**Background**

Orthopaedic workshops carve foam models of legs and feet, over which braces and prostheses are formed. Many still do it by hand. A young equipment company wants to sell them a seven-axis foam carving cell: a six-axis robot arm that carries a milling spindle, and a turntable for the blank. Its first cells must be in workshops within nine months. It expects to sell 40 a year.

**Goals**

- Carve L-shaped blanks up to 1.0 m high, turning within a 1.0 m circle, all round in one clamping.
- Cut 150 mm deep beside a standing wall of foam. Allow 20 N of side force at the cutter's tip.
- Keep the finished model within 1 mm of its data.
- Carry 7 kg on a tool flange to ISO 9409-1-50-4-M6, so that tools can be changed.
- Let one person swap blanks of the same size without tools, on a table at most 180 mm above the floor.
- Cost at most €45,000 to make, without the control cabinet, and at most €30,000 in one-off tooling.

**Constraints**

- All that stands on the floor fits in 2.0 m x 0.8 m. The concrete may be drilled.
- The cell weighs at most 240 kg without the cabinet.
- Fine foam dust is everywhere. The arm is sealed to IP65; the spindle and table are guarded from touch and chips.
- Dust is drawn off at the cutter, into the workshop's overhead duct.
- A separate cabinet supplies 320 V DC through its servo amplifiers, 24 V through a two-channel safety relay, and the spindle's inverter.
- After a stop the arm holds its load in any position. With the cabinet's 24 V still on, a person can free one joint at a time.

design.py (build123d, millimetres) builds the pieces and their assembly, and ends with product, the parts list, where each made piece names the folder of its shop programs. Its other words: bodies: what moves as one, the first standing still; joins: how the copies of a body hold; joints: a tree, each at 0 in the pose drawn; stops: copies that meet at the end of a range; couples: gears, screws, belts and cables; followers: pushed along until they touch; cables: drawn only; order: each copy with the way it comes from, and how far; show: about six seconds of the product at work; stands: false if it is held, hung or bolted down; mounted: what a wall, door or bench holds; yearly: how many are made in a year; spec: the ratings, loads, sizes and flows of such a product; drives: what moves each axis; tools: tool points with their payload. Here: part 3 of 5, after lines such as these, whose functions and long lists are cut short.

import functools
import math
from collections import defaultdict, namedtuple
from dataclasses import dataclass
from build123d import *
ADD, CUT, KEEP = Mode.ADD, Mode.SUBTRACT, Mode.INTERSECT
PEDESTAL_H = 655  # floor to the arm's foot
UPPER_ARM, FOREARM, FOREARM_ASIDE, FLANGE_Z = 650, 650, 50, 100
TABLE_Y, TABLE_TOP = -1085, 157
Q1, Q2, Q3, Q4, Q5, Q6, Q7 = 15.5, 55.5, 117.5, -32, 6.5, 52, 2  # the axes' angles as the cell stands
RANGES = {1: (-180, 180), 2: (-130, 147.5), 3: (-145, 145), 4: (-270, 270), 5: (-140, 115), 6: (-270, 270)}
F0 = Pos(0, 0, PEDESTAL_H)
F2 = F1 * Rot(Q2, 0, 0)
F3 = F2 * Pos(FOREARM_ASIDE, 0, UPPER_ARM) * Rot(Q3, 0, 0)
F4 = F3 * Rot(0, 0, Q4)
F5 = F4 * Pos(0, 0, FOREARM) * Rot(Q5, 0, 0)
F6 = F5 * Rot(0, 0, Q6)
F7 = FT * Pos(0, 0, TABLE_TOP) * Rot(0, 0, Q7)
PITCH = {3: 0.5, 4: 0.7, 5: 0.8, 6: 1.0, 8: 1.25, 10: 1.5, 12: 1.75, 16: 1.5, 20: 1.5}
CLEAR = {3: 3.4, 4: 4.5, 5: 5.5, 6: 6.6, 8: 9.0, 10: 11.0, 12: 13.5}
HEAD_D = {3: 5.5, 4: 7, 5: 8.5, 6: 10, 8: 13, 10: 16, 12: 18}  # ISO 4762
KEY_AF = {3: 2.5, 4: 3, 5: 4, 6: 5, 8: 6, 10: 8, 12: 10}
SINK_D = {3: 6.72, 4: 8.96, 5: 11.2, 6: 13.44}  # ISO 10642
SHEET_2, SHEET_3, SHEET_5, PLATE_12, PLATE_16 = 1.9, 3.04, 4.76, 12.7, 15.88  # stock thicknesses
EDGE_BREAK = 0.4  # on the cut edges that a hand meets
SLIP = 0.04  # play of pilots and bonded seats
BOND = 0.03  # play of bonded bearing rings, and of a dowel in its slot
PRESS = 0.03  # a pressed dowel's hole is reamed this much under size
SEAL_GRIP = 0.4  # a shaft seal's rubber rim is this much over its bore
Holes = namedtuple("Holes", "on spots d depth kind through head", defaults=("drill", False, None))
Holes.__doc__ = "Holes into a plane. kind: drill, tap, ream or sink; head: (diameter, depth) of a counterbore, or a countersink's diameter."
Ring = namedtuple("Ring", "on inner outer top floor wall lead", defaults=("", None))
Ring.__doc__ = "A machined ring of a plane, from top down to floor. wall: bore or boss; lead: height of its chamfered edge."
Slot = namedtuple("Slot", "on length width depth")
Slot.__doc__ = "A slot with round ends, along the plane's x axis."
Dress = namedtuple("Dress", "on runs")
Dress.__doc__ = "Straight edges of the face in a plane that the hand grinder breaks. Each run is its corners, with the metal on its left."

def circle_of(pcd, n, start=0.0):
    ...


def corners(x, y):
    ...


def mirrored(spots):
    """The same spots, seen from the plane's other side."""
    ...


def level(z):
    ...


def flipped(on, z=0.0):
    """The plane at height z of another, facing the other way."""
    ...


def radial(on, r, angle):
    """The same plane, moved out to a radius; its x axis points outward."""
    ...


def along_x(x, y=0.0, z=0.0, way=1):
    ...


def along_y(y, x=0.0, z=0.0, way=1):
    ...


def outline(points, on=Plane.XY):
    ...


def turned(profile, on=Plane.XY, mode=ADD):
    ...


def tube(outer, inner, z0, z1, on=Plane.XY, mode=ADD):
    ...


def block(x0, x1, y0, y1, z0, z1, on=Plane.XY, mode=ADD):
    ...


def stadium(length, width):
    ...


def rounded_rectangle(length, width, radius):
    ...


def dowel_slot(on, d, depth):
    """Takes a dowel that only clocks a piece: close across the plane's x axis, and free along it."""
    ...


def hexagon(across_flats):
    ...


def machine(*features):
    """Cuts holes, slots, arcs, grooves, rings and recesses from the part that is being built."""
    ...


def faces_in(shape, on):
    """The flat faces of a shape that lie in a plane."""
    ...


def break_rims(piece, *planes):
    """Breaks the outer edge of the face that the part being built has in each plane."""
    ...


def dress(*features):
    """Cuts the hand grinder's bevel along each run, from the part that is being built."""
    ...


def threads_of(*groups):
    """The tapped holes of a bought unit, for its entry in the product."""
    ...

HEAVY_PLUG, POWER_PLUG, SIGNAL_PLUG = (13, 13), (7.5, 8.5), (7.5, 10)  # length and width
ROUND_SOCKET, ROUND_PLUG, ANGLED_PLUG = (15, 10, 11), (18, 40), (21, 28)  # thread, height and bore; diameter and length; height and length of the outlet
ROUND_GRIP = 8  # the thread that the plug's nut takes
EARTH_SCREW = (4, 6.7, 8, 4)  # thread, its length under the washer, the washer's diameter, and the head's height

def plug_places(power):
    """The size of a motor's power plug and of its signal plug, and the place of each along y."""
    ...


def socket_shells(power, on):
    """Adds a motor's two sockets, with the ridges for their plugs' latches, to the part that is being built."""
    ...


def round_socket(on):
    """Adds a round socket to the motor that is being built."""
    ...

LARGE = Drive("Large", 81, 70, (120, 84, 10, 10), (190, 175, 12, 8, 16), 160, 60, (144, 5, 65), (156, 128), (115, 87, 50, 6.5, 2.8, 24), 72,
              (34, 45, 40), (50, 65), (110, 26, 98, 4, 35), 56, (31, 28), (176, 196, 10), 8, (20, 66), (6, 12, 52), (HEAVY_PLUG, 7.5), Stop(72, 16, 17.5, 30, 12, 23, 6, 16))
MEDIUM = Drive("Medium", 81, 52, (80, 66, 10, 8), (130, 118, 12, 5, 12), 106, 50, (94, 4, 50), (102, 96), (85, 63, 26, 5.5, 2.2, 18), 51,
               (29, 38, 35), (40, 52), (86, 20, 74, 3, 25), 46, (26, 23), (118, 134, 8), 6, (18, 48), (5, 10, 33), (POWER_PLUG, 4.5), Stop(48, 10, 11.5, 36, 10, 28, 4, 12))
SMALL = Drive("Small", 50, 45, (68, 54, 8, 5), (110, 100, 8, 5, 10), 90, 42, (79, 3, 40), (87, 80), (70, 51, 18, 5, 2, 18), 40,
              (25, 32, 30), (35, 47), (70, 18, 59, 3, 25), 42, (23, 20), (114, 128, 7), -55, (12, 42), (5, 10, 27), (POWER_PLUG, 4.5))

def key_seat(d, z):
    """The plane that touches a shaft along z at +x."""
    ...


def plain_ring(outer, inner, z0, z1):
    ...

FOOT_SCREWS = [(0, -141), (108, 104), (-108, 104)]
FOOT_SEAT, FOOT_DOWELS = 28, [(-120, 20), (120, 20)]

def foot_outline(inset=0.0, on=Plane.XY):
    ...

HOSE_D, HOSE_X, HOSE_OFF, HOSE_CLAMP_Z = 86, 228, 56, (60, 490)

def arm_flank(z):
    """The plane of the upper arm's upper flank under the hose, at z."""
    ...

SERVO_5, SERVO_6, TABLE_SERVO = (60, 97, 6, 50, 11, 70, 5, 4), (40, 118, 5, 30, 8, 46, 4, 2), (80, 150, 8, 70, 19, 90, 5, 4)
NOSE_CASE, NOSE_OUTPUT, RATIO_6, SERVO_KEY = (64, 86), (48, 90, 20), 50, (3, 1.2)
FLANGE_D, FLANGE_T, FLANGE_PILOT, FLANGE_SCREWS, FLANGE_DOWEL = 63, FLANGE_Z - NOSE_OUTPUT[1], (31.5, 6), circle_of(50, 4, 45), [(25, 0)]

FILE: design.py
def servo(sizes, socket=None):
    """A servo motor's case; its flange lies on z = 0 and the shaft points up."""
    size, length, flange, pilot, shaft, pcd, thread, count = sizes
    with BuildPart() as case:
        extrude(rounded_rectangle(size, size, size / 10), length, dir=(0, 0, -1))
        tube(pilot, pilot - 10, 0, 2.5)
        with Locations((0, 0, -flange - length / 2)), PolarLocations(pcd / 2 + 1, 4, 45):
            Box(2 * thread + 3, size, length, mode=CUT)
        turned([(0, 20 - length), (size / 2 + 0.2, 20 - length), (size / 2 + 0.2, -14.9), (shaft + 0.1, -14.9), (shaft + 0.1, 3), (0, 3)], mode=CUT)
        machine(Holes(Plane.XY, circle_of(pcd, count, 135), CLEAR[thread], flange, through=True))
        if socket:
            socket_shells(POWER_PLUG, socket)
    return case.part


def servo_shaft(sizes, out, end):
    """Its end has a flat, comes with a key, or is plain for a clamp."""
    r = sizes[4] / 2
    with BuildPart() as shaft:
        turned([(0, 20.1 - sizes[1]), (sizes[0] / 2, 20.1 - sizes[1]), (sizes[0] / 2, -15), (2 * r, -15), (2 * r, out), (0, out)])
        if end == "key":
            block(0, r + SERVO_KEY[1], -SERVO_KEY[0] / 2, SERVO_KEY[0] / 2, out - 14, out)
        elif end == "flat":
            block(r - 0.5, 20, -10, 10, 5, out, mode=CUT)
    return shaft.part


# ---------------------------------------------------------------- spindle, across the flange; it points along y
SPINDLE_RPM = 10000  # the inverter's limit: the long cutter whirls from 16,000
SPINDLE_Z, SPINDLE, SPINDLE_ENDS, SPINDLE_FAN, NOSE_TIP, CUTTER_TIP, CUTTER_D = 160, (80, 90), (-88, 80), -122, 114, 355, 16
SPINDLE_AXIS = Plane((0, 0, SPINDLE_Z), (1, 0, 0), (0, 1, 0))
# The spindle is dowelled and screwed to its adapter on the bench. Four screws beside the spindle bolt the adapter to a round hub on the flange
HUB_DISC, TOOL_HUB = (106, FLANGE_Z + 6), (66, FLANGE_Z + 9)  # diameter and face of the hub's disc and of its pilot
ADAPTER_FOOT, ADAPTER_TOP, ADAPTER_W, ADAPTER_ENDS = HUB_DISC[1], SPINDLE_Z - SPINDLE[1] / 2, 60, (-70, 68)
ADAPTER_SCREWS, ADAPTER_DOWELS, ADAPTER_BOLTS = corners(16, 59), [(0, -59), (0, 59)], corners(45.5, 12)
FRONT_PLATE, FRONT_SCREWS = 8, corners(29, 33)
STRAPS, STRAP_W, STRAP_T, STRAP_GROOVE = (-79, -45, 22, 72), 8, 1.5, (10, 2)
NOZZLE_X, NOZZLE_D, NOZZLE_HOSE = 78, 76, (-95, 106)
NOZZLE_AXIS = Plane((NOZZLE_X, 0, SPINDLE_Z), (1, 0, 0), (0, 1, 0))
TOOL_HUB_BACK = [(FLANGE_PILOT[0] - 1, FLANGE_Z - 4), (FLANGE_PILOT[0] - SLIP, FLANGE_Z - 3.5), (FLANGE_PILOT[0] - SLIP, FLANGE_Z), (HUB_DISC[0] - 1, FLANGE_Z), (HUB_DISC[0], FLANGE_Z + 0.5)]
TOOL_HUB_FRONT = [(TOOL_HUB[0] - 1, TOOL_HUB[1]), (TOOL_HUB[0] - SLIP, TOOL_HUB[1] - 0.5), (TOOL_HUB[0] - SLIP, HUB_DISC[1]), HUB_DISC]
TOOL_HUB_HOLES = [Holes(level(TOOL_HUB[1]), FLANGE_SCREWS, CLEAR[6], TOOL_HUB[1] - FLANGE_Z, through=True, head=(11, 6)),
                  Holes(level(TOOL_HUB[1]), FLANGE_DOWEL, 6 - PRESS, TOOL_HUB[1] - FLANGE_Z, "ream", True),
                  Holes(level(HUB_DISC[1]), ADAPTER_BOLTS, 5, HUB_DISC[1] - FLANGE_Z, "tap", True)]
ADAPTER_FACE, ADAPTER_T = flipped(Plane.XY, ADAPTER_FOOT), ADAPTER_TOP - ADAPTER_FOOT
ADAPTER_CUTS = [Ring(ADAPTER_FACE, 0, TOOL_HUB[0], 0, ADAPTER_FOOT - TOOL_HUB[1] - 0.5, "bore", 0), Holes(ADAPTER_FACE, ADAPTER_SCREWS, CLEAR[6], ADAPTER_T, through=True, head=(11, 5))]
ADAPTER_TOP_CUTS = [dowel_slot(radial(level(ADAPTER_TOP), FLANGE_DOWEL[0][0], 0), 6, ADAPTER_TOP - TOOL_HUB[1]), Holes(level(ADAPTER_TOP), ADAPTER_DOWELS, 5 - PRESS, ADAPTER_T, "ream", True),
                    Holes(level(ADAPTER_TOP), ADAPTER_BOLTS, CLEAR[5], ADAPTER_T, through=True)]
SPINDLE_TAPS = Holes(flipped(Plane.XY, ADAPTER_TOP), ADAPTER_SCREWS, 6, 14, "tap")
SPINDLE_LEAD = Plane((0, -62, SPINDLE_Z + SPINDLE[1] / 2))  # its socket


def make_adapter_hub():
    with BuildPart() as hub:
        turned([(0, TOOL_HUB_BACK[0][1]), *TOOL_HUB_BACK, *TOOL_HUB_FRONT[::-1], (0, TOOL_HUB[1])])
        machine(*TOOL_HUB_HOLES)
    return hub.part


def adapter_outline(z):
    with BuildSketch() as shape:
        with Locations((0, sum(ADAPTER_ENDS) / 2)):
            Rectangle(ADAPTER_W, ADAPTER_ENDS[1] - ADAPTER_ENDS[0])
        Circle(HUB_DISC[0] / 2)
        fillet([v for v in shape.vertices() if abs(abs(v.X) - ADAPTER_W / 2) < 0.01], 8)
    return level(z) * shape.face()


def make_spindle_adapter():
    with BuildPart() as adapter:
        extrude(adapter_outline(ADAPTER_FOOT), ADAPTER_T)
        for y in STRAPS[1:3]:
            block(-HUB_DISC[0], HUB_DISC[0], y - STRAP_GROOVE[0] / 2, y + STRAP_GROOVE[0] / 2, ADAPTER_TOP - STRAP_GROOVE[1], ADAPTER_TOP, mode=CUT)
        machine(*ADAPTER_CUTS, *ADAPTER_TOP_CUTS)
    return adapter.part

def spindle_section(inset=0):
    w, h = SPINDLE[0] / 2 - inset, SPINDLE[1] / 2 - inset
    return [(w, h - 10), (w - 10, h), (10 - w, h), (-w, h - 10), (-w, 10 - h), (10 - w, -h), (w - 10, -h), (w, 10 - h)]


def make_spindle_body():
    with BuildPart() as body:
        extrude(outline(spindle_section(), SPINDLE_AXIS.offset(SPINDLE_ENDS[0])), SPINDLE_ENDS[1] - SPINDLE_ENDS[0], dir=(0, 1, 0))
        for way in (-1, 1):
            for y in (-28, 16, 30):
                block(way * (SPINDLE[0] / 2 - 1.2), way * 50, y - 1, y + 1, SPINDLE_ENDS[0], SPINDLE_ENDS[1] - 8, SPINDLE_AXIS, CUT)
        tube(30.1, 0, -70, NOSE_TIP, SPINDLE_AXIS, CUT)
        round_socket(SPINDLE_LEAD)
        machine(SPINDLE_TAPS, Holes(SPINDLE_TAPS.on, mirrored(ADAPTER_DOWELS[:1]), 5.02, 6, "ream"), dowel_slot(Plane((*ADAPTER_DOWELS[1], ADAPTER_TOP), (0, 1, 0), (0, 0, -1)), 5, 6))
    return body.part


def make_spindle_fan_cover():
    with BuildPart() as hood:
        loft([outline(spindle_section(inset), SPINDLE_AXIS.offset(y)) for y, inset in ((SPINDLE_ENDS[0], 0), (SPINDLE_FAN + 5, 0), (SPINDLE_FAN, 4))], ruled=True)
        tube(66, 0, SPINDLE_FAN + 4, SPINDLE_ENDS[0], SPINDLE_AXIS, CUT)
        for y in (-20, -12, 12, 20):
            block(-22, 22, y - 2, y + 2, SPINDLE_FAN, SPINDLE_FAN + 5, SPINDLE_AXIS, CUT)
    return hood.part


def make_spindle_nose():
    with BuildPart() as nose:
        turned([(30.1, SPINDLE_ENDS[1]), (76, SPINDLE_ENDS[1]), (66, 100), (64, NOSE_TIP - 2), (60, NOSE_TIP), (50, NOSE_TIP), (50, NOSE_TIP - 2), (44, NOSE_TIP - 2), (44, NOSE_TIP + 1), (30.1, NOSE_TIP + 1)], SPINDLE_AXIS)
        extrude(outline(spindle_section(1), SPINDLE_AXIS.offset(SPINDLE_ENDS[1])), FRONT_PLATE, dir=(0, 1, 0))
        tube(30.1, 0, SPINDLE_ENDS[1], NOSE_TIP, SPINDLE_AXIS, CUT)
        for x, y in FRONT_SCREWS:
            head = Plane(SPINDLE_AXIS.location * Pos(x, y, SPINDLE_ENDS[1] + FRONT_PLATE))
            tube(HEAD_D[4] + 1, HEAD_D[4], -4, 0, head, CUT)
            extrude(outline(hexagon(KEY_AF[4]), head), 2.2, dir=-head.z_dir, mode=CUT)
    return nose.part


def make_spindle_shaft():
    with BuildPart() as shaft:
        turned([(0, -69.9), (30, -69.9), (30, 142), (32, 142), (32, 160), (CUTTER_D, 160), (CUTTER_D, 122), (0, 122)], SPINDLE_AXIS)
        for way in (-1, 1):
            block(way * 13.5, way * 20, -20, 20, 124, 136, SPINDLE_AXIS, CUT)
    return shaft.part


def make_collet_nut():
    with BuildPart() as nut:
        turned([(32, 146), (40, 146), (42, 148), (42, 164), (36, 169), (CUTTER_D, 169), (CUTTER_D, 160), (32, 160)], SPINDLE_AXIS)
        with Locations(SPINDLE_AXIS.offset(164).location), PolarLocations(22, 6):
            Cylinder(3.5, 20, mode=CUT)
    return nut.part


def make_cutter():
    shank_end = 176
    with BuildSketch() as flutes:
        Circle(CUTTER_D / 2)
        with PolarLocations(CUTTER_D / 2 + 0.6, 4):
            Circle(3.6, mode=CUT)
    with BuildPart() as cutter:
        tube(CUTTER_D, 0, 122, shank_end)
        add(Solid.extrude_linear_with_rotation(level(shank_end) * flutes.face(), (0, 0, shank_end), (0, 0, CUTTER_TIP - shank_end), 720))
    return cutter.part


NOZZLE_OUT = [(NOZZLE_D - 10, 82), (NOZZLE_D - 8, 84), (NOZZLE_D - 8, NOZZLE_HOSE[1]), (NOZZLE_D + 10, NOZZLE_HOSE[1]), (NOZZLE_D + 10, 117), (NOZZLE_D, 129), (NOZZLE_D, 152)]
NOZZLE_IN = [(NOZZLE_D - 15, 82), (NOZZLE_D - 15, 128), (NOZZLE_D - 7, 128), (NOZZLE_D - 7, 152)]


def make_nozzle():
    with BuildPart() as nozzle:
        turned(NOZZLE_OUT + NOZZLE_IN[::-1])
    return nozzle.part


def make_nozzle_hose():
    (start, end), ribs = NOZZLE_HOSE, 12
    crests = [(NOZZLE_D - 5 * (k % 2), start + (end - start) * k / (2 * ribs)) for k in range(2 * ribs + 1)]
    with BuildPart() as hose:
        turned(crests + [(NOZZLE_D - 8, end), (NOZZLE_D - 8, start)])
    return hose.part


def make_strap():
    w, h, r = SPINDLE[0] / 2, SPINDLE[1] / 2, NOZZLE_D / 2
    turn = math.atan2(h, w - 10 - NOZZLE_X) - math.acos(r / math.hypot(h, w - 10 - NOZZLE_X))
    x, y = NOZZLE_X + r * math.cos(turn), r * math.sin(turn)
    with BuildPart() as strap:
        with BuildSketch(level(-STRAP_W / 2)):
            with BuildLine():
                Polyline((x, y), *spindle_section()[1:7], (x, -y))
                ThreePointArc((x, -y), (NOZZLE_X + r, 0), (x, y))
            inside = make_face()
            offset(amount=STRAP_T, kind=Kind.INTERSECTION)
            add(inside, mode=CUT)
        extrude(amount=STRAP_W)
    return strap.part


# ---------------------------------------------------------------- dust hose on the upper arm
HOSE_PITCH, HOSE_RIB, CLAMP_W, CLAMP_RUN = 14, 3.5, 8, 16  # the hose runs straight for so far beyond each clamp
LEAD_D, LEAD_EYE = 8, along_x(0, HOSE_D / 2 + 5.5, HOSE_OFF)  # the spindle's lead clips into an open eye of each clamp, behind the hose
HOSE_TAIL, HOSE_OVER_ELBOW = [(HOSE_X + 14, 128, -135), (HOSE_X + 4, 163, -50)], [(256, 126, 563), (298, 108, 603), (340, 74, 618), (366, 26, 600)]
HOSE_ENDS = (-0.15, 0.6, 1), (0.1, -0.65, -0.75)  # the way it runs at each end


def hose_path():
    a, b = (arm_flank(z + more).offset(HOSE_OFF).origin for z, more in zip(HOSE_CLAMP_Z, (-CLAMP_RUN, CLAMP_RUN)))
    way = (b - a).normalized()
    return Wire([Edge.make_spline([*map(Vector, HOSE_TAIL), a], [Vector(HOSE_ENDS[0]).normalized(), way]), Edge.make_line(a, b),
                 Edge.make_spline([b, *map(Vector, HOSE_OVER_ELBOW)], [way, Vector(HOSE_ENDS[1]).normalized()])])


def make_dust_hose():
    path = hose_path()
    count = 2 * round(path.length / HOSE_PITCH)
    planes, across = [], Vector(1, 0, 0)
    for k in range(count + 1):
        way = path.tangent_at(k / count)
        across = (across - way * across.dot(way)).normalized()
        planes.append(Plane(path.position_at(k / count), across, way))
    wall = lambda radius: Solid.make_loft([Wire([Edge.make_circle(radius(k), on)]) for k, on in enumerate(planes)], ruled=True)
    with BuildPart() as hose:
        add(wall(lambda k: HOSE_D / 2 - HOSE_RIB * (k % 2)))
        add(wall(lambda k: HOSE_D / 2 - HOSE_RIB - 1.5), mode=CUT)
    return hose.part


def make_hose_clamp():
    with BuildPart() as clamp:
        turned([(0, -10), (8, -10), (8, 0), (14, 0), (14, HOSE_OFF - HOSE_D / 2), (0, HOSE_OFF - HOSE_D / 2)])
        tube(HOSE_D + 3, 0, -CLAMP_W / 2, CLAMP_W / 2, along_x(0, z=HOSE_OFF))
        tube(LEAD_D + 4, LEAD_D, -CLAMP_W / 2, CLAMP_W / 2, LEAD_EYE)
        block(0, LEAD_D, 1 - LEAD_D / 2, LEAD_D / 2 - 1, -CLAMP_W, CLAMP_W, LEAD_EYE, CUT)
        tube(HOSE_D, 0, -CLAMP_RUN, CLAMP_RUN, along_x(0, z=HOSE_OFF), CUT)
    return clamp.part


# ---------------------------------------------------------------- pedestal and beam
FOOT, FOOT_CORNER, FOOT_NOTCH, ANCHORS, FOOT_PINS = 410, 55, (80, 10), corners(130, 173), corners(178, 130)
TOP_PLATE_T = 14  # the top plate is cut from thicker plate and faced while it is loose; it is welded bolted to a flat jig, and then tapped and reamed
SHELL_BOTTOM, SHELL_TOP = (150, 28, PLATE_12 + 0.3), (98, 22, PEDESTAL_H - TOP_PLATE_T - 0.52)  # inside: half width, cut corner, height
SHELL_BEND_R, SHELL_NOTCH = 5, (32, 36)
FRONT_FACETS, REAR_FACETS = (6, 7, 0, 1, 2), (3, 4, 5)  # facet 0 faces the table
JUNCTION_BOX, JUNCTION_BOX_AT = (150, 280, 100), 385  # up the rear face; its width
BOX_FLANGE, BOX_SCREWS, HAND_HOLE = 16, corners(55, 149), (100, 220, 15)  # the box comes off, and opens the pedestal
# The beam covers the table's cable. One end lies in the foot plate's notch, and so spaces the two plates for drilling the floor. The three travel apart.
BEAM, BEAM_FLANGE, BEAM_ENDS = (50, 30), 74, (-718, FOOT_NOTCH[1] - FOOT / 2)
TONGUE, BEAM_SCREW = (46, 30), (18, 8)  # its other end is screwed to a tongue of the table plate, so far along and up
BEAM_HOLES = [Holes(along_x(way * BEAM[0] / 2, BEAM_ENDS[0] - BEAM_ENDS[1] + BEAM_SCREW[0], BEAM_SCREW[1], way), [(0, 0)], CLEAR[4], SHEET_2, through=True) for way in (-1, 1)]
BEAM_EDGES = Dress(level(SHEET_2), [[(way * BEAM_FLANGE / 2, y) for y in (BEAM_ENDS[0] - BEAM_ENDS[1], 0)[::way]] for way in (-1, 1)])


FOOT_PIN_HOLES = Holes(level(PLATE_12), FOOT_PINS, 9, PLATE_12, "sink", True, 9 + 2 * EDGE_BREAK)
FOOT_NOTCH_R = 1  # on the notches' outer corners


def foot_plate_sketch():
    with BuildSketch() as plate:
        Rectangle(FOOT, FOOT)
        chamfer(plate.vertices(), FOOT_CORNER)
        with PolarLocations(FOOT / 2, 4):
            Rectangle(2 * FOOT_NOTCH[1], FOOT_NOTCH[0], mode=CUT)
        fillet([v for v in plate.vertices() if abs(min(abs(v.X), abs(v.Y)) - FOOT_NOTCH[0] / 2) < 0.01 and max(abs(v.X), abs(v.Y)) > FOOT / 2 - 0.01], FOOT_NOTCH_R)
        with Locations(*ANCHORS):
            Circle(7, mode=CUT)
    return plate.face()


def make_foot_plate():
    with BuildPart() as plate:
        extrude(foot_plate_sketch(), PLATE_12, dir=(0, 0, 1))
        break_rims(plate, level(PLATE_12))
        machine(FOOT_PIN_HOLES)
    return plate.part


TOP_PLATE_TAPS = Holes(level(TOP_PLATE_T), FOOT_SCREWS, 12, TOP_PLATE_T, "tap", True)
TOP_PLATE_DOWELS = Holes(level(TOP_PLATE_T), FOOT_DOWELS, 8 - PRESS, TOP_PLATE_T, "ream", True)
# The plate's middle lies under the base's recess. It stays as rolled, and has the holes that hold it for facing and for welding
TOP_PLATE_SEAT, TOP_PLATE_HOLES = Ring(Plane.XY, 150, 420, PLATE_16, TOP_PLATE_T), Holes(level(PLATE_16), circle_of(120, 4), CLEAR[6], PLATE_16, through=True)


def top_plate_sketch():
    with BuildSketch() as plate:
        add(foot_outline(-2))
        Polygon((-124, 110), (124, 110), (118, 166), (-118, 166), align=None)
    return plate.face()


def make_top_plate():
    with BuildPart() as plate:
        extrude(top_plate_sketch(), PLATE_16, dir=(0, 0, 1))
        machine(TOP_PLATE_HOLES, TOP_PLATE_SEAT, TOP_PLATE_TAPS, TOP_PLATE_DOWELS)
        break_rims(plate, Plane.XY, level(TOP_PLATE_T))
    return plate.part


def shell_corner(k, half, cut, z):
    ring = [(cut - half, -half), (half - cut, -half), (half, cut - half), (half, half - cut), (half - cut, half), (cut - half, half), (-half, half - cut), (-half, cut - half)]
    return Vector(*ring[k % 8], z)


def facet(k):
    """The inner face of one facet of the pedestal: x along its foot, z outward."""
    a, b, c = shell_corner(k, *SHELL_BOTTOM), shell_corner(k + 1, *SHELL_BOTTOM), shell_corner(k, *SHELL_TOP)
    return Plane((a + b) / 2, b - a, (b - a).cross(c - a))


def facet_edge(k, side, bent):
    """The left (-1) or right (1) edge of a facet's flat, in its plane: foot, end of the corner notch, head."""
    on = facet(k)
    foot, head = (on.to_local_coords(shell_corner(k + (side > 0), *ring)) for ring in (SHELL_BOTTOM, SHELL_TOP))
    way = (head - foot).normalized()
    back = Vector(-way.Y, way.X) * side * bent * SHELL_BEND_R * math.tan(math.radians(facet_turn()) / 2)
    return [foot + back, foot + back + way * SHELL_NOTCH[1], head + back]


def facet_turn():
    return facet(0).z_dir.get_angle(facet(1).z_dir)


def facet_outline(k, facets):
    left, right = facet_edge(k, -1, k != facets[0]), facet_edge(k, 1, k != facets[-1])
    if k % 2:
        return [(p.X, p.Y) for p in (left[1], right[1], right[2], left[2])]
    w, h = SHELL_NOTCH[0] / 2, SHELL_NOTCH[1]
    return [(left[0].X, left[0].Y), (-w, left[0].Y), (-w, h), (w, h), (w, right[0].Y), *((p.X, p.Y) for p in (right[0], right[2], left[2]))]


def facet_edges(k, facets):
    """On both sides, the notches at a facet's foot; outside also the seam, if the half ends there. Head and foot lie under fillet welds."""
    points = facet_outline(k, facets)
    notch = points[:2] if k % 2 else points[1:5]
    seam = [[points[-1], points[0]]] * (k == facets[0]) + [points[-3:-1]] * (k == facets[-1])
    return Dress(facet(k).offset(SHEET_5), [notch, *seam]), Dress(flipped(facet(k)), [mirrored(notch)[::-1]])


BOX_SEAT = Plane(facet(4).location * Pos(0, JUNCTION_BOX_AT, SHEET_5))
BOX_TAPS, PEDESTAL_EARTH = Holes(BOX_SEAT, BOX_SCREWS, 4, SHEET_5, "tap", True), (-62, 0)


def rear_openings():
    """The hand hole and the earth stud's hole, about the middle of the junction box."""
    with BuildSketch() as openings:
        RectangleRounded(*HAND_HOLE)
        with Locations(PEDESTAL_EARTH):
            Circle(CLEAR[6] / 2)
    return openings.faces()


def pedestal_shell(facets):
    with BuildPart() as shell:
        for k in facets:
            on = facet(k)
            extrude(outline(facet_outline(k, facets), on), SHEET_5, dir=on.z_dir)
            if k != facets[-1]:
                _, low, high = (on.from_local_coords(p) for p in facet_edge(k, 1, True))
                edge = Face(Wire.make_polygon([low, high, high + on.z_dir * SHEET_5, low + on.z_dir * SHEET_5]))
                add(Solid.revolve(edge, facet_turn(), Axis(low - on.z_dir * SHELL_BEND_R, high - low)))
        dress(*(side for k in facets for side in facet_edges(k, facets)))
    return shell.part


def make_pedestal_front():
    return pedestal_shell(FRONT_FACETS)


def make_pedestal_rear():
    with BuildPart() as rear:
        add(pedestal_shell(REAR_FACETS))
        extrude([BOX_SEAT * face for face in rear_openings()], SHEET_5, dir=-BOX_SEAT.z_dir, mode=CUT)
        machine(BOX_TAPS)
    return rear.part


def channel_section(width, depth, on):
    """A folded channel; its back lies on the plane's x axis."""
    with BuildSketch() as section:
        with Locations((0, depth)):
            RectangleRounded(width, 2 * depth, 2 * SHEET_2)
            RectangleRounded(width - 2 * SHEET_2, 2 * depth - 2 * SHEET_2, SHEET_2, mode=CUT)
            Rectangle(width, depth, align=(Align.CENTER, Align.MIN), mode=CUT)
    return on * section.face()


def hat_section(width, height, overall, on):
    """A folded channel with flanges, which lie on the plane's x axis."""
    w, f, t = width / 2, overall / 2, SHEET_2
    with BuildSketch() as hat:
        half = [(w - t, height - t), (w - t, 0), (f, 0), (f, t), (w, t), (w, height)]
        Polygon(*half, *[(-x, z) for x, z in half[::-1]], align=None)
        for points, radius in (((half[1], half[5]), 2 * t), ((half[0], half[4]), t)):
            fillet([v for v in hat.vertices() if any(math.dist((abs(v.X), v.Y), p) < 0.01 for p in points)], radius)
    return on * hat.face()


# The box's ends lap over its sides. Seam sealer fills these laps and the bend reliefs, and beds the box on the pedestal
BOX_RELIEF, BOX_LAP_GAP, BOX_HOLES, BOX_HOLE_D = 2 * SHEET_2 + 1, 0.4, [(-90, 22), (85, 40)], 8
BOX_PORTS = {"table": (0, 60, 20.2), "spindle": (42, 20, 20.2), "gland": (0, 110, 16.2), "earth": (-40, 30, CLEAR[6])}  # x, y and hole


def box_edges():
    """Outside: the outlines of its sides and ends, the inner edge of each lap, and the edges of its flanges."""
    (width, length, depth), low, high = JUNCTION_BOX, BOX_RELIEF, JUNCTION_BOX[2] - BOX_RELIEF
    opposite = lambda run: [(-x, z) for x, z in run[::-1]]
    tab = lambda root, half, top: [(root, 2 * SHEET_2), (root, low), (half, low), (half, high), (root, high), (root, top)]
    side, end = tab(length / 2 - low, length / 2 - SHEET_2 - BOX_LAP_GAP, depth), tab(width / 2 - low, width / 2, depth - 2 * SHEET_2)
    lap, flange = [(length / 2 - SHEET_2, high), (length / 2 - SHEET_2, low)], [(width / 2 - low, length / 2 + out) for out in (SHEET_2, BOX_FLANGE)]
    flange += opposite(flange)
    walls = [Dress(along_x(width / 2), [side + opposite(side), lap, opposite(lap)]), Dress(along_y(-length / 2, way=-1), [end, opposite(end)])]
    return [f._replace(on=Plane(Rot(0, 0, turn) * f.on.location)) for f in walls for turn in (0, 180)] + [Dress(flipped(Plane.XY, depth - SHEET_2), [flange, mirrored(flange)[::-1]])]


def make_junction_box():
    """A folded tray; its back lies on z = 0, and the flanges at its ends are screwed to the pedestal."""
    width, length, depth = JUNCTION_BOX
    with BuildPart() as box:
        extrude(channel_section(width, depth, Plane.XZ), length / 2 - BOX_RELIEF, both=True)
        extrude(hat_section(length, depth, length + 2 * BOX_FLANGE, along_x(0, z=depth, way=-1)), width / 2 - BOX_RELIEF, both=True)
        for side in (-1, 1):
            block(side * (width / 2 - SHEET_2), side * width / 2, SHEET_2 + BOX_LAP_GAP - length / 2, length / 2 - SHEET_2 - BOX_LAP_GAP, BOX_RELIEF, depth - BOX_RELIEF)
            block(-width / 2, width / 2, side * (length / 2 - SHEET_2), side * length / 2, BOX_RELIEF, depth - BOX_RELIEF)
        machine(Holes(along_x(width), BOX_HOLES, BOX_HOLE_D, 2 * width, through=True), Holes(level(depth), BOX_SCREWS, CLEAR[4], SHEET_2, through=True),
                *(Holes(level(SHEET_2), [(x, y)], d, SHEET_2, through=True) for x, y, d in BOX_PORTS.values()))
        dress(*box_edges())
    return box.part


def make_blanking_grommet():
    with BuildPart() as grommet:
        d = BOX_HOLE_D + 0.2
        turned([(0, 1.2), (d + 2, 1.2), (d + 3, 0), (d, 0), (d, -SHEET_2), (d + 1.2, -SHEET_2), (d - 1, -SHEET_2 - 2), (d - 3, -SHEET_2 - 2), (d - 3, 0), (0, 0)])
    return grommet.part


def make_cable_gland():
    with BuildPart() as gland:
        extrude(outline(hexagon(20)), 3.5)
        extrude(outline(hexagon(20), level(6)), 12)
        turned([(0, -8), (16, -8), (16, 18), (19, 18), (14, 24), (0, 24)])
        tube(8, 0, -8, 24, mode=CUT)
    return gland.part


def make_floor_beam():
    with BuildPart() as beam:
        extrude(hat_section(*BEAM, BEAM_FLANGE, Plane.XZ), BEAM_ENDS[1] - BEAM_ENDS[0], dir=(0, -1, 0))
        machine(*BEAM_HOLES)
        dress(BEAM_EDGES)
    return beam.part


def make_floor_bolt():
    return hexagon_part(12, 18, 7.5, PLATE_12 + 2.5)  # it goes on 80 into an anchor in the floor


# ---------------------------------------------------------------- turntable; heights from the floor; its drive and bearing
TABLE_PLATE = (280, -175, BEAM_ENDS[0] - TABLE_Y)  # width, near end, far end
TABLE_ANCHORS = [(x, y) for x in (-120, 120) for y in (TABLE_PLATE[1] + 20, TABLE_PLATE[2] - 20)]
GEARBOX, GEARBOX_TOP, GEARBOX_FEET, GEARBOX_PILOT, GEARBOX_SCREWS, GEARBOX_SHAFT = 130, PLATE_12 + 80, corners(74, 50), 90, circle_of(124, 4, 45), 28
TABLE_MOTOR, TABLE_MOTOR_SOCKET = along_y(106, z=56, way=-1), Plane((0, -22, -TABLE_SERVO[1]), (1, 0, 0), (0, 0, -1))  # the socket lies low on its back
# Nothing in the table's drive has play: a slit collar clamps the motor's shaft, and a keyless locking assembly clamps the hub to the gearbox's.
COLLAR, COLLAR_SLIT, COLLAR_SCREW = (42, 14, 28), 1.5, along_x(6, 15, 21)  # diameter and ends; the seat of its screw
COLLAR_TAP, COLLAR_PORT = Holes(COLLAR_SCREW.offset(-6 - COLLAR_SLIT / 2), [(0, 0)], 5, 18, "tap", True), Holes(COLLAR_SCREW.offset(34), [(0, 0)], 10, 30, through=True)
LOCKING, LOCKING_Z, LOCKING_SCREWS = (55, 20), 121, circle_of(42, 10)  # outside and height
GEARBOX_TAPS = [Holes(level(GEARBOX_TOP), GEARBOX_SCREWS, 8, 16, "tap"), Holes(flipped(TABLE_MOTOR), circle_of(TABLE_SERVO[5], 4, 45), 5, 12, "tap")]
TABLE_PLATE_TAPS = [Holes(level(PLATE_12), GEARBOX_FEET, 8, PLATE_12, "tap", True),
                    *(Holes(along_x(way * TONGUE[0] / 2, TABLE_PLATE[2] + BEAM_SCREW[0], BEAM_SCREW[1], way), [(0, 0)], 4, 10, "tap") for way in (-1, 1))]
SLEW, SLEW_Z, SLEW_INNER, SLEW_OUTER = (80, 165, 22), 108, circle_of(97, 10), circle_of(148, 10)
SLEW_TOP = SLEW_Z + SLEW[2]
SLEW_TAPS = Holes(level(SLEW_TOP), SLEW_INNER, 5, SLEW[2], "tap", True)
PLATTER_D, PLATTER_T, PLATTER_PILOT, PLATTER_SCREWS = 625, 19.05, 66, circle_of(97, 10, 18)
HUB_TOP = TABLE_TOP - PLATTER_T
SLOT_W, SLOT_UNDER, SLOT_LIP, SLOT_DEPTH, SLOT_START = 24, 36, 7, 14, 80  # T-slots; their undercut
SCALE, SCALE_T, SCALE_AT, SCALE_STEP, TICK = (175, 12, 3), 0.76, (212, 60), 10, (0.15, 0.3)
SCALE_POCKET, SCALE_SINK = (SCALE[0] + 0.6, SCALE[1] + 0.6, SCALE[2] + 0.3), 0.8  # the scales lie just under the platter's face
JAW, JAW_BASE, JAW_UPRIGHT, JAW_BOLT, JAW_TENON = (58, 95, 40), 10, 12, 42, (SLOT_W - 0.3, 2.5)
JAW_BEVEL, JAW_GROOVES, JAW_GROOVE = 6, (JAW_UPRIGHT + 2.5, 26, 55), (2.4, 0.6)  # on the upright's corners; across the base, with their width and depth
SLOT_FLARE = 1  # their mouths lead the nuts in
JAW_REACH, FIXED_JAWS = {0: 219, 90: 99, 180: 250, 270: 116}, (0, 270)  # where the four jaws stand, by the slot's angle; those behind the blank
SCALE_SEATS = [Plane(Rot(0, 0, angle) * Pos(SCALE_AT[0], side * SCALE_AT[1], 0)) for angle in JAW_REACH for side in (-1, 1)]
SLOT_STOPS = Holes(level(-SLOT_DEPTH), [circle_of(584, 1, angle)[0] for angle in FIXED_JAWS], 5, PLATTER_T - SLOT_DEPTH, "tap", True)  # their screws keep the fixed jaws from sliding out
TABLE_MASTER = (86, 54)  # radius and angle: at axis 7's zero a 5 mm pin drops through the platter into a notch of the bearing housing


def table_plate_sketch():
    with BuildSketch() as plate:
        with Locations((0, (TABLE_PLATE[1] + TABLE_PLATE[2]) / 2)):
            RectangleRounded(TABLE_PLATE[0], TABLE_PLATE[2] - TABLE_PLATE[1], 6)
        with Locations((0, TABLE_PLATE[2])):
            RectangleRounded(TONGUE[0], 2 * TONGUE[1], 4)
        with Locations(*TABLE_ANCHORS):
            Circle(7, mode=CUT)
    return plate.face()


def make_table_plate():
    with BuildPart() as plate:
        extrude(table_plate_sketch(), PLATE_12, dir=(0, 0, 1))
        machine(*TABLE_PLATE_TAPS)
        break_rims(plate, level(PLATE_12))
    return plate.part


def make_gearbox_case():
    with BuildPart() as case:
        extrude(level(PLATE_12) * rounded_rectangle(GEARBOX, GEARBOX, 10), GEARBOX_TOP - PLATE_12)
        extrude(level(PLATE_12) * rounded_rectangle(GEARBOX + 36, GEARBOX - 10, 6), 14)
        block(-40, 40, -36, 36, 0, 45, TABLE_MOTOR)
        block(-40, 40, -40, 40, 0, 14, TABLE_MOTOR)
        tube(GEARBOX_PILOT, 0, GEARBOX_TOP, GEARBOX_TOP + 4)
        turned([(0, 24.9), (40.2, 24.9), (40.2, 85.1), (35.2, 85.1), (35.2, GEARBOX_TOP + 4), (0, GEARBOX_TOP + 4)], mode=CUT)
        turned([(0, 0), (70 + SLIP, 0), (70 + SLIP, 3), (COLLAR[0] + 6, 3), (COLLAR[0] + 6, COLLAR[2] + 1), (26.2, COLLAR[2] + 1), (26.2, 37.9), (30.2, 37.9), (30.2, 85.1), (0, 85.1)], TABLE_MOTOR, CUT)
        machine(COLLAR_PORT._replace(on=Plane(TABLE_MOTOR.location * COLLAR_PORT.on.location)), *GEARBOX_TAPS, Holes(level(PLATE_12 + 14), GEARBOX_FEET, CLEAR[8], 14, through=True))
    return case.part


def make_gearbox_output():
    with BuildPart() as shaft:
        turned([(0, 25), (40, 25), (40, 85), (35, 85), (35, GEARBOX_TOP + 5), (GEARBOX_SHAFT, GEARBOX_TOP + 5), (GEARBOX_SHAFT, 141), (GEARBOX_SHAFT - 2, 142), (0, 142)])
    return shaft.part


def make_gearbox_input():
    (d, start, end), bore = COLLAR, TABLE_SERVO[4]
    with BuildPart() as shaft:
        turned([(bore, start), (d, start), (d, end), (26, end), (26, 38), (30, 38), (30, 85), (0, 85), (0, 36), (bore, 36)])
        block(-COLLAR_SLIT / 2, COLLAR_SLIT / 2, 0, d, start, 36, mode=CUT)
        machine(Holes(COLLAR_SCREW.offset(14), [(0, 0)], CLEAR[5], 20, through=True, head=(9, 14)), COLLAR_TAP)
    return shaft.part


def make_port_plug():
    d = COLLAR_PORT.d + SEAL_GRIP
    with BuildPart() as plug:
        turned([(0, 1), (d + 3, 1), (d + 3, 0), (d, 0), (d, -5), (d - 1, -6), (d - 3, -6), (d - 3, 0), (0, 0)])
    return plug.part


def make_table_motor():
    with BuildPart() as motor:
        add(servo(TABLE_SERVO))
        round_socket(TABLE_MOTOR_SOCKET)
    return motor.part


def make_locking_assembly():
    d, height = LOCKING
    with BuildPart() as lock:
        tube(d, GEARBOX_SHAFT, 0, height)
        for x, y in LOCKING_SCREWS:
            head = Plane((x, y, height))
            tube(HEAD_D[6], 0, 0, 6, head)
            extrude(outline(hexagon(KEY_AF[6]), head.offset(6)), 3.3, dir=(0, 0, -1), mode=CUT)
    return lock.part


SLEW_SEAT_OUT = [(180, SLEW_Z + 5), (180, GEARBOX_TOP)]
SLEW_SEAT_IN = [(SLEW[1] + SLIP + 1, SLEW_Z + 5), (SLEW[1] + SLIP, SLEW_Z + 4.5), (SLEW[1] + SLIP, SLEW_Z), (139, SLEW_Z), (139, SLEW_Z - 1), (GEARBOX_PILOT + SLIP, SLEW_Z - 1), (GEARBOX_PILOT + SLIP, GEARBOX_TOP)]
SLEW_SEAT_HOLES = [Holes(level(SLEW_Z), SLEW_OUTER, 5, SLEW_Z - GEARBOX_TOP, "tap", True), Holes(level(SLEW_Z - 1), GEARBOX_SCREWS, CLEAR[8], SLEW_Z - 1 - GEARBOX_TOP, through=True, head=(14, 8.3))]
TABLE_MASTER_NOTCH = Slot(radial(level(SLEW_SEAT_OUT[0][1]), *TABLE_MASTER), 18, 5 + BOND, 3)


def make_bearing_housing():
    with BuildPart() as housing:
        turned(SLEW_SEAT_OUT + SLEW_SEAT_IN[::-1])
        machine(*SLEW_SEAT_HOLES, TABLE_MASTER_NOTCH)
    return housing.part


def raceway(d):
    middle = (SLEW_Z + SLEW_TOP) / 2
    return [(d, SLEW_Z), (d, middle - 4), (d + 8, middle), (d, middle + 4), (d, SLEW_TOP)]


def make_slew_outer_ring():
    with BuildPart() as ring:
        turned(raceway(124.05) + [(SLEW[1], SLEW_TOP), (SLEW[1], SLEW_Z)])
        machine(Holes(level(SLEW_TOP), SLEW_OUTER, CLEAR[5], SLEW[2], through=True, head=(9.5, 5.4)))
    return ring.part


def make_slew_inner_ring():
    with BuildPart() as ring:
        turned(raceway(123.95) + [(SLEW[0], SLEW_TOP), (SLEW[0], SLEW_Z)])
        machine(SLEW_TAPS)
    return ring.part


HUB_PROFILE = [(SLEW[0] - 1, SLEW_Z + 2), (SLEW[0] - SLIP, SLEW_Z + 2.5), (SLEW[0] - SLIP, SLEW_TOP), (114, SLEW_TOP), (114, HUB_TOP), (PLATTER_PILOT - SLIP, HUB_TOP), (PLATTER_PILOT - SLIP, HUB_TOP + 4.5), (PLATTER_PILOT - 1, HUB_TOP + 5)]
HUB_BORES = [(LOCKING[0] + 1, HUB_TOP + 5), (LOCKING[0] + SLIP, HUB_TOP + 4.5), (LOCKING[0] + SLIP, LOCKING_Z), (GEARBOX_SHAFT + SLIP, LOCKING_Z), (GEARBOX_SHAFT + SLIP, SLEW_Z + 2)]
HUB_HOLES = [Holes(level(HUB_TOP), SLEW_INNER, CLEAR[5], HUB_TOP - SLEW_TOP, through=True, head=(9.5, 5.2)), Holes(level(HUB_TOP), PLATTER_SCREWS, 6, HUB_TOP - SLEW_TOP, "tap", True)]


def make_table_hub():
    with BuildPart() as hub:
        turned(HUB_PROFILE + HUB_BORES)
        machine(*HUB_HOLES)
    return hub.part


PLATTER_HOLES = Holes(Plane.XY, PLATTER_SCREWS, CLEAR[6], PLATTER_T, through=True, head=(11, 6.3))
PLATTER_SEATS = [Ring(Plane(spot), 0, PLATTER_HOLES.head[0], 0, -PLATTER_HOLES.head[1], "bore") for spot in PLATTER_SCREWS]
PLATTER_MASTER = Holes(radial(Plane.XY, *TABLE_MASTER), [(0, 0)], 5 + BOND, PLATTER_T, through=True)


def make_platter():
    """Its top lies on z = 0."""
    with BuildPart() as platter:
        tube(PLATTER_D, PLATTER_PILOT, -PLATTER_T, 0)
        for angle in JAW_REACH:
            on = Plane(Rot(0, 0, angle) * Pos(SLOT_START + 150, 0, 0))
            machine(Slot(on, 300 + SLOT_W, SLOT_W, SLOT_DEPTH), Slot(on.offset(-SLOT_LIP), 300 + SLOT_UNDER, SLOT_UNDER, SLOT_DEPTH - SLOT_LIP))
        extrude([seat * rounded_rectangle(*SCALE_POCKET) for seat in SCALE_SEATS], SCALE_SINK, dir=(0, 0, -1), mode=CUT)
        machine(*PLATTER_SEATS)
        mouths = [edge for edge in platter.edges().filter_by(Axis.Z) if edge.center().length > PLATTER_D / 2 - 1 and abs(edge.center().Y) > 1]
        chamfer(mouths, SLOT_FLARE)
        sides = [edge for on in (Plane.XY, level(-PLATTER_T)) for face in faces_in(platter, on) for edge in face.edges()]
        lips = [edge for face in faces_in(platter, level(-SLOT_LIP)) for edge in face.edges() if min(abs((edge @ 0.1).X), abs((edge @ 0.1).Y)) < SLOT_W / 2 + 0.01 and edge.length > SLOT_W]
        sills = [edge for face in faces_in(platter, level(-SLOT_DEPTH)) for edge in face.edges().filter_by(GeomType.CIRCLE) if edge.radius > SLOT_UNDER]
        chamfer(sides + lips + sills, EDGE_BREAK)
        machine(PLATTER_HOLES, PLATTER_MASTER, SLOT_STOPS)
    return platter.part


def scale_ticks():
    """Each tick: its place along the strip and its length."""
    count = int(SCALE[0] / 2 // SCALE_STEP)
    return [(k * SCALE_STEP, 8 if k % 5 == 0 else 5) for k in range(-count, count + 1)]


def make_scale():
    with BuildPart() as strip:
        extrude(rounded_rectangle(*SCALE), SCALE_T)
        break_rims(strip, level(SCALE_T))
        for x, length in scale_ticks():
            block(x - TICK[0] / 2, x + TICK[0] / 2, -length / 2, length / 2, SCALE_T - TICK[1], SCALE_T, mode=CUT)
    return strip.part


JAW_HOLE = Holes(level(JAW_BASE), [(JAW_BOLT, 0)], CLEAR[10], JAW_BASE + JAW_TENON[1], through=True)
JAW_FACE = Plane((0, 0, 0), (0, -1, 0), (-1, 0, 0))
LEVER_ASIDE, LEVER_UP = 26, 30  # the lever's hub stands beside the jaw's bolt, so that a socket goes over that
LEVER_TAP, GRIPPER_HOLES = Holes(JAW_FACE, [(LEVER_ASIDE, LEVER_UP)], 10, JAW_UPRIGHT, "tap", True), Holes(JAW_FACE, [(-24, 17), (24, 17)], CLEAR[5], JAW_UPRIGHT, through=True)
GRIPPER, PAD, LEVER_OUT = (80, 30, 9), (40, 12), 8  # a fixed jaw's serrated plate, and a clamping jaw's pad
GRIPPER_TAPS = Holes(JAW_FACE.offset(GRIPPER[2]), GRIPPER_HOLES.spots, 5, GRIPPER[2], "tap", True)


def make_jaw():
    """Its face lies at x = 0."""
    with BuildPart() as jaw:
        block(0, JAW[0], -JAW[1] / 2, JAW[1] / 2, 0, JAW_BASE)
        block(0, JAW_UPRIGHT, -JAW[1] / 2, JAW[1] / 2, 0, JAW[2])
        chamfer(jaw.edges().filter_by(Axis.X).group_by(Axis.Z)[-1], JAW_BEVEL)
        for x in JAW_GROOVES:
            block(x - JAW_GROOVE[0] / 2, x + JAW_GROOVE[0] / 2, -JAW[1], JAW[1], JAW_BASE - JAW_GROOVE[1], JAW_BASE, mode=CUT)
        block(0, JAW[0], -JAW_TENON[0] / 2, JAW_TENON[0] / 2, -JAW_TENON[1], 0)
        machine(JAW_HOLE, LEVER_TAP, GRIPPER_HOLES)
    return jaw.part


def make_gripper_plate():
    width, height, thick = GRIPPER
    teeth = [(k % 2 - thick, 2 + 1.5 * k) for k in range(int(height / 1.5) + 1)]
    with BuildPart() as plate:
        extrude(outline([(0, 2), *teeth, (0, 2 + height)], Plane.XZ), width / 2, both=True)
        machine(GRIPPER_TAPS)
    return plate.part


NUT, NUT_NECK = (28, SLOT_UNDER - 2, 6.5), (SLOT_W - 0.5, 4)
NUT_TAP = Holes(level(NUT_NECK[1]), [(0, 0)], 10, NUT[2] + NUT_NECK[1], "tap", True)


def make_slot_nut():
    with BuildPart() as nut:
        block(-NUT[0] / 2, NUT[0] / 2, -NUT[1] / 2, NUT[1] / 2, -NUT[2], 0)
        block(-NUT[0] / 2, NUT[0] / 2, -NUT_NECK[0] / 2, NUT_NECK[0] / 2, 0, NUT_NECK[1])
        machine(NUT_TAP)
    return nut.part


def make_lever_stud():
    with BuildPart() as stud:
        turned([(0, -30), (6.5, -30), (8, -28.5), (8, -26.5), (7, -26), (7, -21), (10, -21), (10, 0), (19, 0), (19, 10), (22, 10), (22, 30), (18, 32), (0, 32)])
    return stud.part


def make_thrust_pad():
    """It snaps onto the lever's point, and lies as that does."""
    d, thick = PAD
    with BuildPart() as pad:
        turned([(0, -22 - thick), (d, -22 - thick), (d, -30), (11, -27), (10.4, -22), (8.4, -22), (7.2, -24), (7.2, -25.8), (8.1, -26.3), (8.1, -30), (0, -30)])
    return pad.part


def make_lever_handle():
    with BuildPart() as handle:
        loft([along_x(x, z=z) * rounded_rectangle(w, h, 4) for x, z, w, h in ((8, 21, 16, 14), (30, 23, 20, 12), (60, 25, 22, 11), (76, 25, 16, 10))])
        tube(22, 0, 0, 40, mode=CUT)
    return handle.part


# The blank's sections: height, then its far and near corners at the toe and at the heel.
BLANK_SOLE = [(0, (-236, 85), (-236, -107), (210, -107), (210, 85)), (45, (-236, 85), (-236, -107), (210, -107), (210, 85)), (98, (-236, 85), (-236, -107), (262, -127), (262, 85))]
BLANK_FOOT = [(98, (-303, 85), (-303, -116), (262, -127), (262, 85)), (295, (-298, 85), (-298, -116), (330, -152), (348, 85))]
BLANK_LEG = [(295, (100, 85), (98, -138), (330, -152), (348, 85)), (473, (158, 85), (157, -163), (420, -162), (415, 85)), (640, (178, 85), (216, -183), (435, -176), (442, 85)),
             (900, (186, 85), (235, -215), (435, -210), (455, 85)), (1000, (184, 85), (222, -228), (425, -225), (456, 85))]


def make_foam_blank():
    with BuildPart() as blank:
        for rows in (BLANK_SOLE, BLANK_FOOT, BLANK_LEG):
            loft([outline(row[1:], level(row[0])) for row in rows], ruled=rows is not BLANK_LEG)
    return blank.part


# ---------------------------------------------------------------- standard parts
def cap_screw(d, length):
    with BuildPart() as screw:
        turned([(0, -length), (0.8 * d, -length), (d, 0.1 * d - length), (d, 0), (HEAD_D[d], 0), (HEAD_D[d], 0.9 * d), (HEAD_D[d] - 0.2 * d, d), (0, d)])
        extrude(outline(hexagon(KEY_AF[d]), level(0.45 * d)), d, dir=(0, 0, 1), mode=CUT)
    return screw.part


def countersunk_screw(d, length):
    with BuildPart() as screw:
        turned([(0, -length), (d, -length), (d, (d - SINK_D[d]) / 2), (SINK_D[d], 0), (0, 0)])
        extrude(outline(hexagon(KEY_AF[d] - 0.5)), 0.4 * d, dir=(0, 0, -1), mode=CUT)
    return screw.part


def button_screw(d, length):
    with BuildPart() as screw:
        turned([(0, -length), (d, -length), (d, 0), (1.9 * d, 0), (1.9 * d, 0.1 * d), (1.5 * d, 0.38 * d), (0.8 * d, 0.55 * d), (0, 0.55 * d)])
        extrude(outline(hexagon(0.6 * d), level(0.2 * d)), d, dir=(0, 0, 1), mode=CUT)
    return screw.part

def set_screw(d, length):
    with BuildPart() as screw:
        turned([(0, -length), (0.78 * d, -length), (d, 0.12 * d - length), (d, 0), (0, 0)])
        extrude(outline(hexagon(d / 2)), d / 2, dir=(0, 0, -1), mode=CUT)
    return screw.part


def dowel(d, length):
    with BuildPart() as pin:
        turned([(0, 0), (d - 1, 0), (d, 0.5), (d, length - 0.5), (d - 1, length), (0, length)])
    return pin.part


def hexagon_part(d, across_flats, height, length=0):
    """A hexagon bolt or, with no length, a nut."""
    with BuildPart() as part:
        extrude(outline(hexagon(across_flats)), height, dir=(0, 0, 1))
        tube(d, 0, -length, height, mode=ADD if length else CUT)
    return part.part


def parallel_key(length, width, height):
    with BuildPart() as key:
        extrude(stadium(length, width), height)
    return key.part


def bearing_ring(bore, outer, width, inner):
    split = bore + 0.33 * (outer - bore)
    return plain_ring(split, bore, 0, width) if inner else plain_ring(outer, split + 0.1, 0, width)


# ---------------------------------------------------------------- the list of pieces
PIECES, PLACES, BODIES, JOINS = {}, defaultdict(list), {"frame": []}, []
JOINTS, COUPLES, DRIVES = [], [], []
WHITE, CREAM, GREY, BLACK = "#e9ebec paint", "#e6e4da paint", "#8b8e90 paint", "black plastic"
CAST, BAR, MILD, TOUGH = "aluminium A356", "aluminium 6061-T6", "mild steel S235", "alloy steel 42CrMo4"
SCREW_NORMS = {"Cap screw": "ISO4762", "Button screw": "ISO7380", "Countersunk screw": "ISO10642", "Hexagon bolt": "ISO4017", "Set screw": "ISO4026"}
UP, DOWN = (0, 0, 1), (0, 0, -1)


def made(name, material, finish, **more):
    PIECES[name] = {"folder": name.lower().replace(" ", "_"), "material": material, "finish": finish, **more}
    return name


def bought(name, sold_as, material=None, finish=None, grams=None, **more):
    PIECES[name] = {"bought": sold_as, **{k: v for k, v in dict(material=material, finish=finish, grams=grams).items() if v}, **more}
    return name


def thread(male, d, start, end, pitch=None):
    return {"male": male, "d": d, "pitch": pitch or PITCH[d], "from": [0, 0, start], "to": [0, 0, end]}


def tapped(*features):
    return threads_of(*(f for f in features if isinstance(f, Holes) and f.kind == "tap"))


def put(piece, body, *places):
    """Places copies of a piece on a body, and gives their names."""
    names = [f"{piece}-{len(PLACES[piece]) + k + 1}" for k in range(len(places))]
    PLACES[piece] += places
    BODIES.setdefault(body, []).extend(names)
    return names


def join(how, copies, others):
    JOINS.extend([a, b, how] for a in copies for b in others)


def on_spots(frame, on, spots, z=0.0):
    return [frame * on.location * Pos(x, y, z) for x, y in spots]


def screws(d, length, body, frame, on, spots, z=0.0, kind="Cap screw"):
    return put(bought(f"{kind} M{d}x{length}" + " with thread lock" * (kind != "Hexagon bolt"), f"{SCREW_NORMS[kind]} M{d}x{length}"), body, *on_spots(frame, on, spots, z))


def screws_in(holes, d, length, body, frame, kind="Cap screw"):
    return screws(d, length, body, frame, holes.on, holes.spots, -holes.head[1] if holes.head and holes.kind != "sink" else 0, kind)


def key(sizes, sink, body, frame, shaft_d, z):
    length, width, height = sizes
    piece = bought(f"Key {width}x{height}x{length}", f"parallel key DIN6885 A {width} x {height} x {length}", "steel C45", "steel")
    return put(piece, body, frame * key_seat(shaft_d, z).offset(-sink).location)


def pins(d, length, body, places, seat):
    """Dowels, each pressed into the same piece."""
    names = put(bought(f"Dowel {d}x{length}", f"ISO2338 {d}x{length}"), body, *places)
    join("press", names, seat)
    return names


def dowels_in(holes, d, length, body, frame, seat):
    """Dowels that stand half in their holes."""
    return pins(d, length, body, on_spots(frame, holes.on, holes.spots, -length / 2), seat)


def bearing(sizes, inner_body, outer_body, place, shaft, housing):
    """A sealed ball bearing, bonded on its shaft and into its housing with retaining compound."""
    name, sold_as = "x".join(map(str, sizes)), "thin section bearing {} x {} x {}, radial, sealed".format(*sizes)
    inner, outer = (put(bought(f"Bearing {name} {ring} ring", sold_as, "bearing steel 100Cr6", "steel"), body, place) for ring, body in (("inner", inner_body), ("outer", outer_body)))
    join("glue", inner, shaft)
    join("glue", outer, housing)
    return inner + outer


PLUG_KINDS = {HEAVY_PLUG: ("Heavy plug", "4 poles 600 V 30 A", 5), POWER_PLUG: ("Power plug", "4 poles 600 V 13 A", 2), SIGNAL_PLUG: ("Signal plug", "6 poles 50 V 3 A", 2)}  # with grams


def plug_step(power, body, place, socket):
    """A motor's two plugs go into their sockets, and latch."""
    names = []
    for size, y in plug_places(power):
        name, poles, grams = PLUG_KINDS[size]
        names += put(bought(name, f"keyed latching plug with crimp contacts, {poles}", "PA6 V0", BLACK, grams), body, place * Pos(0, y))
    join("snap", names, socket)
    return step(names, place, UP, 12)


def round_plug_step(name, sold_as, body, place):
    d, height, _ = ROUND_SOCKET
    return step(put(bought(name, sold_as, "brass C360", "chrome", 45, threads=[thread(False, d, height - ROUND_GRIP, height, 1)]), body, place), place, UP, 20)


def round_socket_thread(on):
    d, height, _ = ROUND_SOCKET
    return {"male": True, "d": d, "pitch": 1, "from": list(on.origin), "to": list(on.offset(height).origin)}


def earth_step(tap, body, frame, travel=20):
    d, length, *_ = EARTH_SCREW
    piece = bought("Earth screw", "earth terminal screw M4 x 8 with captive toothed washer and wire clamp", "steel C45", "zinc steel", threads=[thread(True, d, 0, -length)])
    return step(put(piece, body, *on_spots(frame, tap.on, tap.spots)), frame * tap.on.location, UP, travel)


def point(frame, *xyz):
    return list((frame * Pos(*xyz)).position)


def way_of(frame, *xyz):
    return list((frame * Pos(*xyz)).position - frame.position)


def step(copies, frame=None, way=UP, travel=60, **more):
    return {"put": copies, **({"from": way_of(frame, *way), "travel": travel} if frame else {}), **more}


def step_by(copies, frame, *moves):
    return {"put": copies, "path": [way_of(frame, *move) for move in moves]}


def group(name, *steps):
    return {"group": name, "steps": list(steps)}


def hinge(name, on, moves, frame, axis=UP, limits=None, pose=0):
    JOINTS.append({"name": name, "type": "hinge", "on": on, "moves": moves, "at": point(frame, 0, 0, 0), "axis": way_of(frame, *axis),
                   **({"range": [limit - pose for limit in limits]} if limits else {})})


def drive(axis, by, **more):
    rated, peak, speed = RATINGS[axis]
    DRIVES.append({"joint": f"axis {axis}", "by": by, "rated": rated, "peak": peak, "speed": speed, "brake": True, **more})


# Each axis: rated and peak torque in N m, and top speed in degrees a second, which is reached at less than the rated torque.
RATINGS = {1: (490, 1200, 330), 2: (490, 1200, 350), 3: (185, 480, 410), 4: (39, 98, 540), 5: (24, 51, 475), 6: (12, 20, 760), 7: (100, 250, 360)}
hinge("axis 1", "frame", "shoulder", F0, UP, RANGES[1], Q1)
hinge("axis 2", "shoulder", "upper arm", F2, (1, 0, 0), RANGES[2], Q2)
hinge("axis 3", "upper arm", "elbow", F3, (1, 0, 0), RANGES[3], Q3)
hinge("axis 4", "elbow", "forearm", F4, UP, RANGES[4], Q4)
hinge("axis 5", "forearm", "wrist", F5, (1, 0, 0), RANGES[5], Q5)
hinge("axis 6", "wrist", "flange", F6, UP, RANGES[6], Q6)
hinge("axis 7", "frame", "table", F7)

# What each size of drive buys: reducer, motor and brake, with the grams of reducer, stator, rotor and brake.
DRIVE_UNITS = {LARGE: ("hollow cycloidal reducer 81:1, 490 N m, sealed, greased for life, with main bearings", "frameless servo motor 115 x 50, 8.2 N m, 320 V", "thin spring holding brake 12 N m, 24 V 19 W", (12500, 1750, 420, 1350)),
               MEDIUM: ("hollow cycloidal reducer 81:1, 200 N m, sealed, greased for life, with main bearings", "frameless servo motor 85 x 26, 2.9 N m, 320 V", "thin spring holding brake 5 N m, 24 V 17 W", (4200, 580, 180, 600)),
               SMALL: ("hollow strain wave reducer size 25, 50:1, sealed, greased for life, with crossed roller bearing", "frameless servo motor 70 x 18, 1.2 N m, 320 V", "thin spring holding brake 2 N m, 24 V 10 W", (1900, 280, 95, 370))}


# Dowels are pressed into the bare links on the bench, and slip into slots of the reducers, so that no press force goes through a bearing.
Mount = namedtuple("Mount", "build case_pin hub_pin fit seal screws stop buffers tie")
Mount.__doc__ = "The steps that build a drive, that press the dowels into its fixed and its driven link, and that fit it; and the copies that go in later."
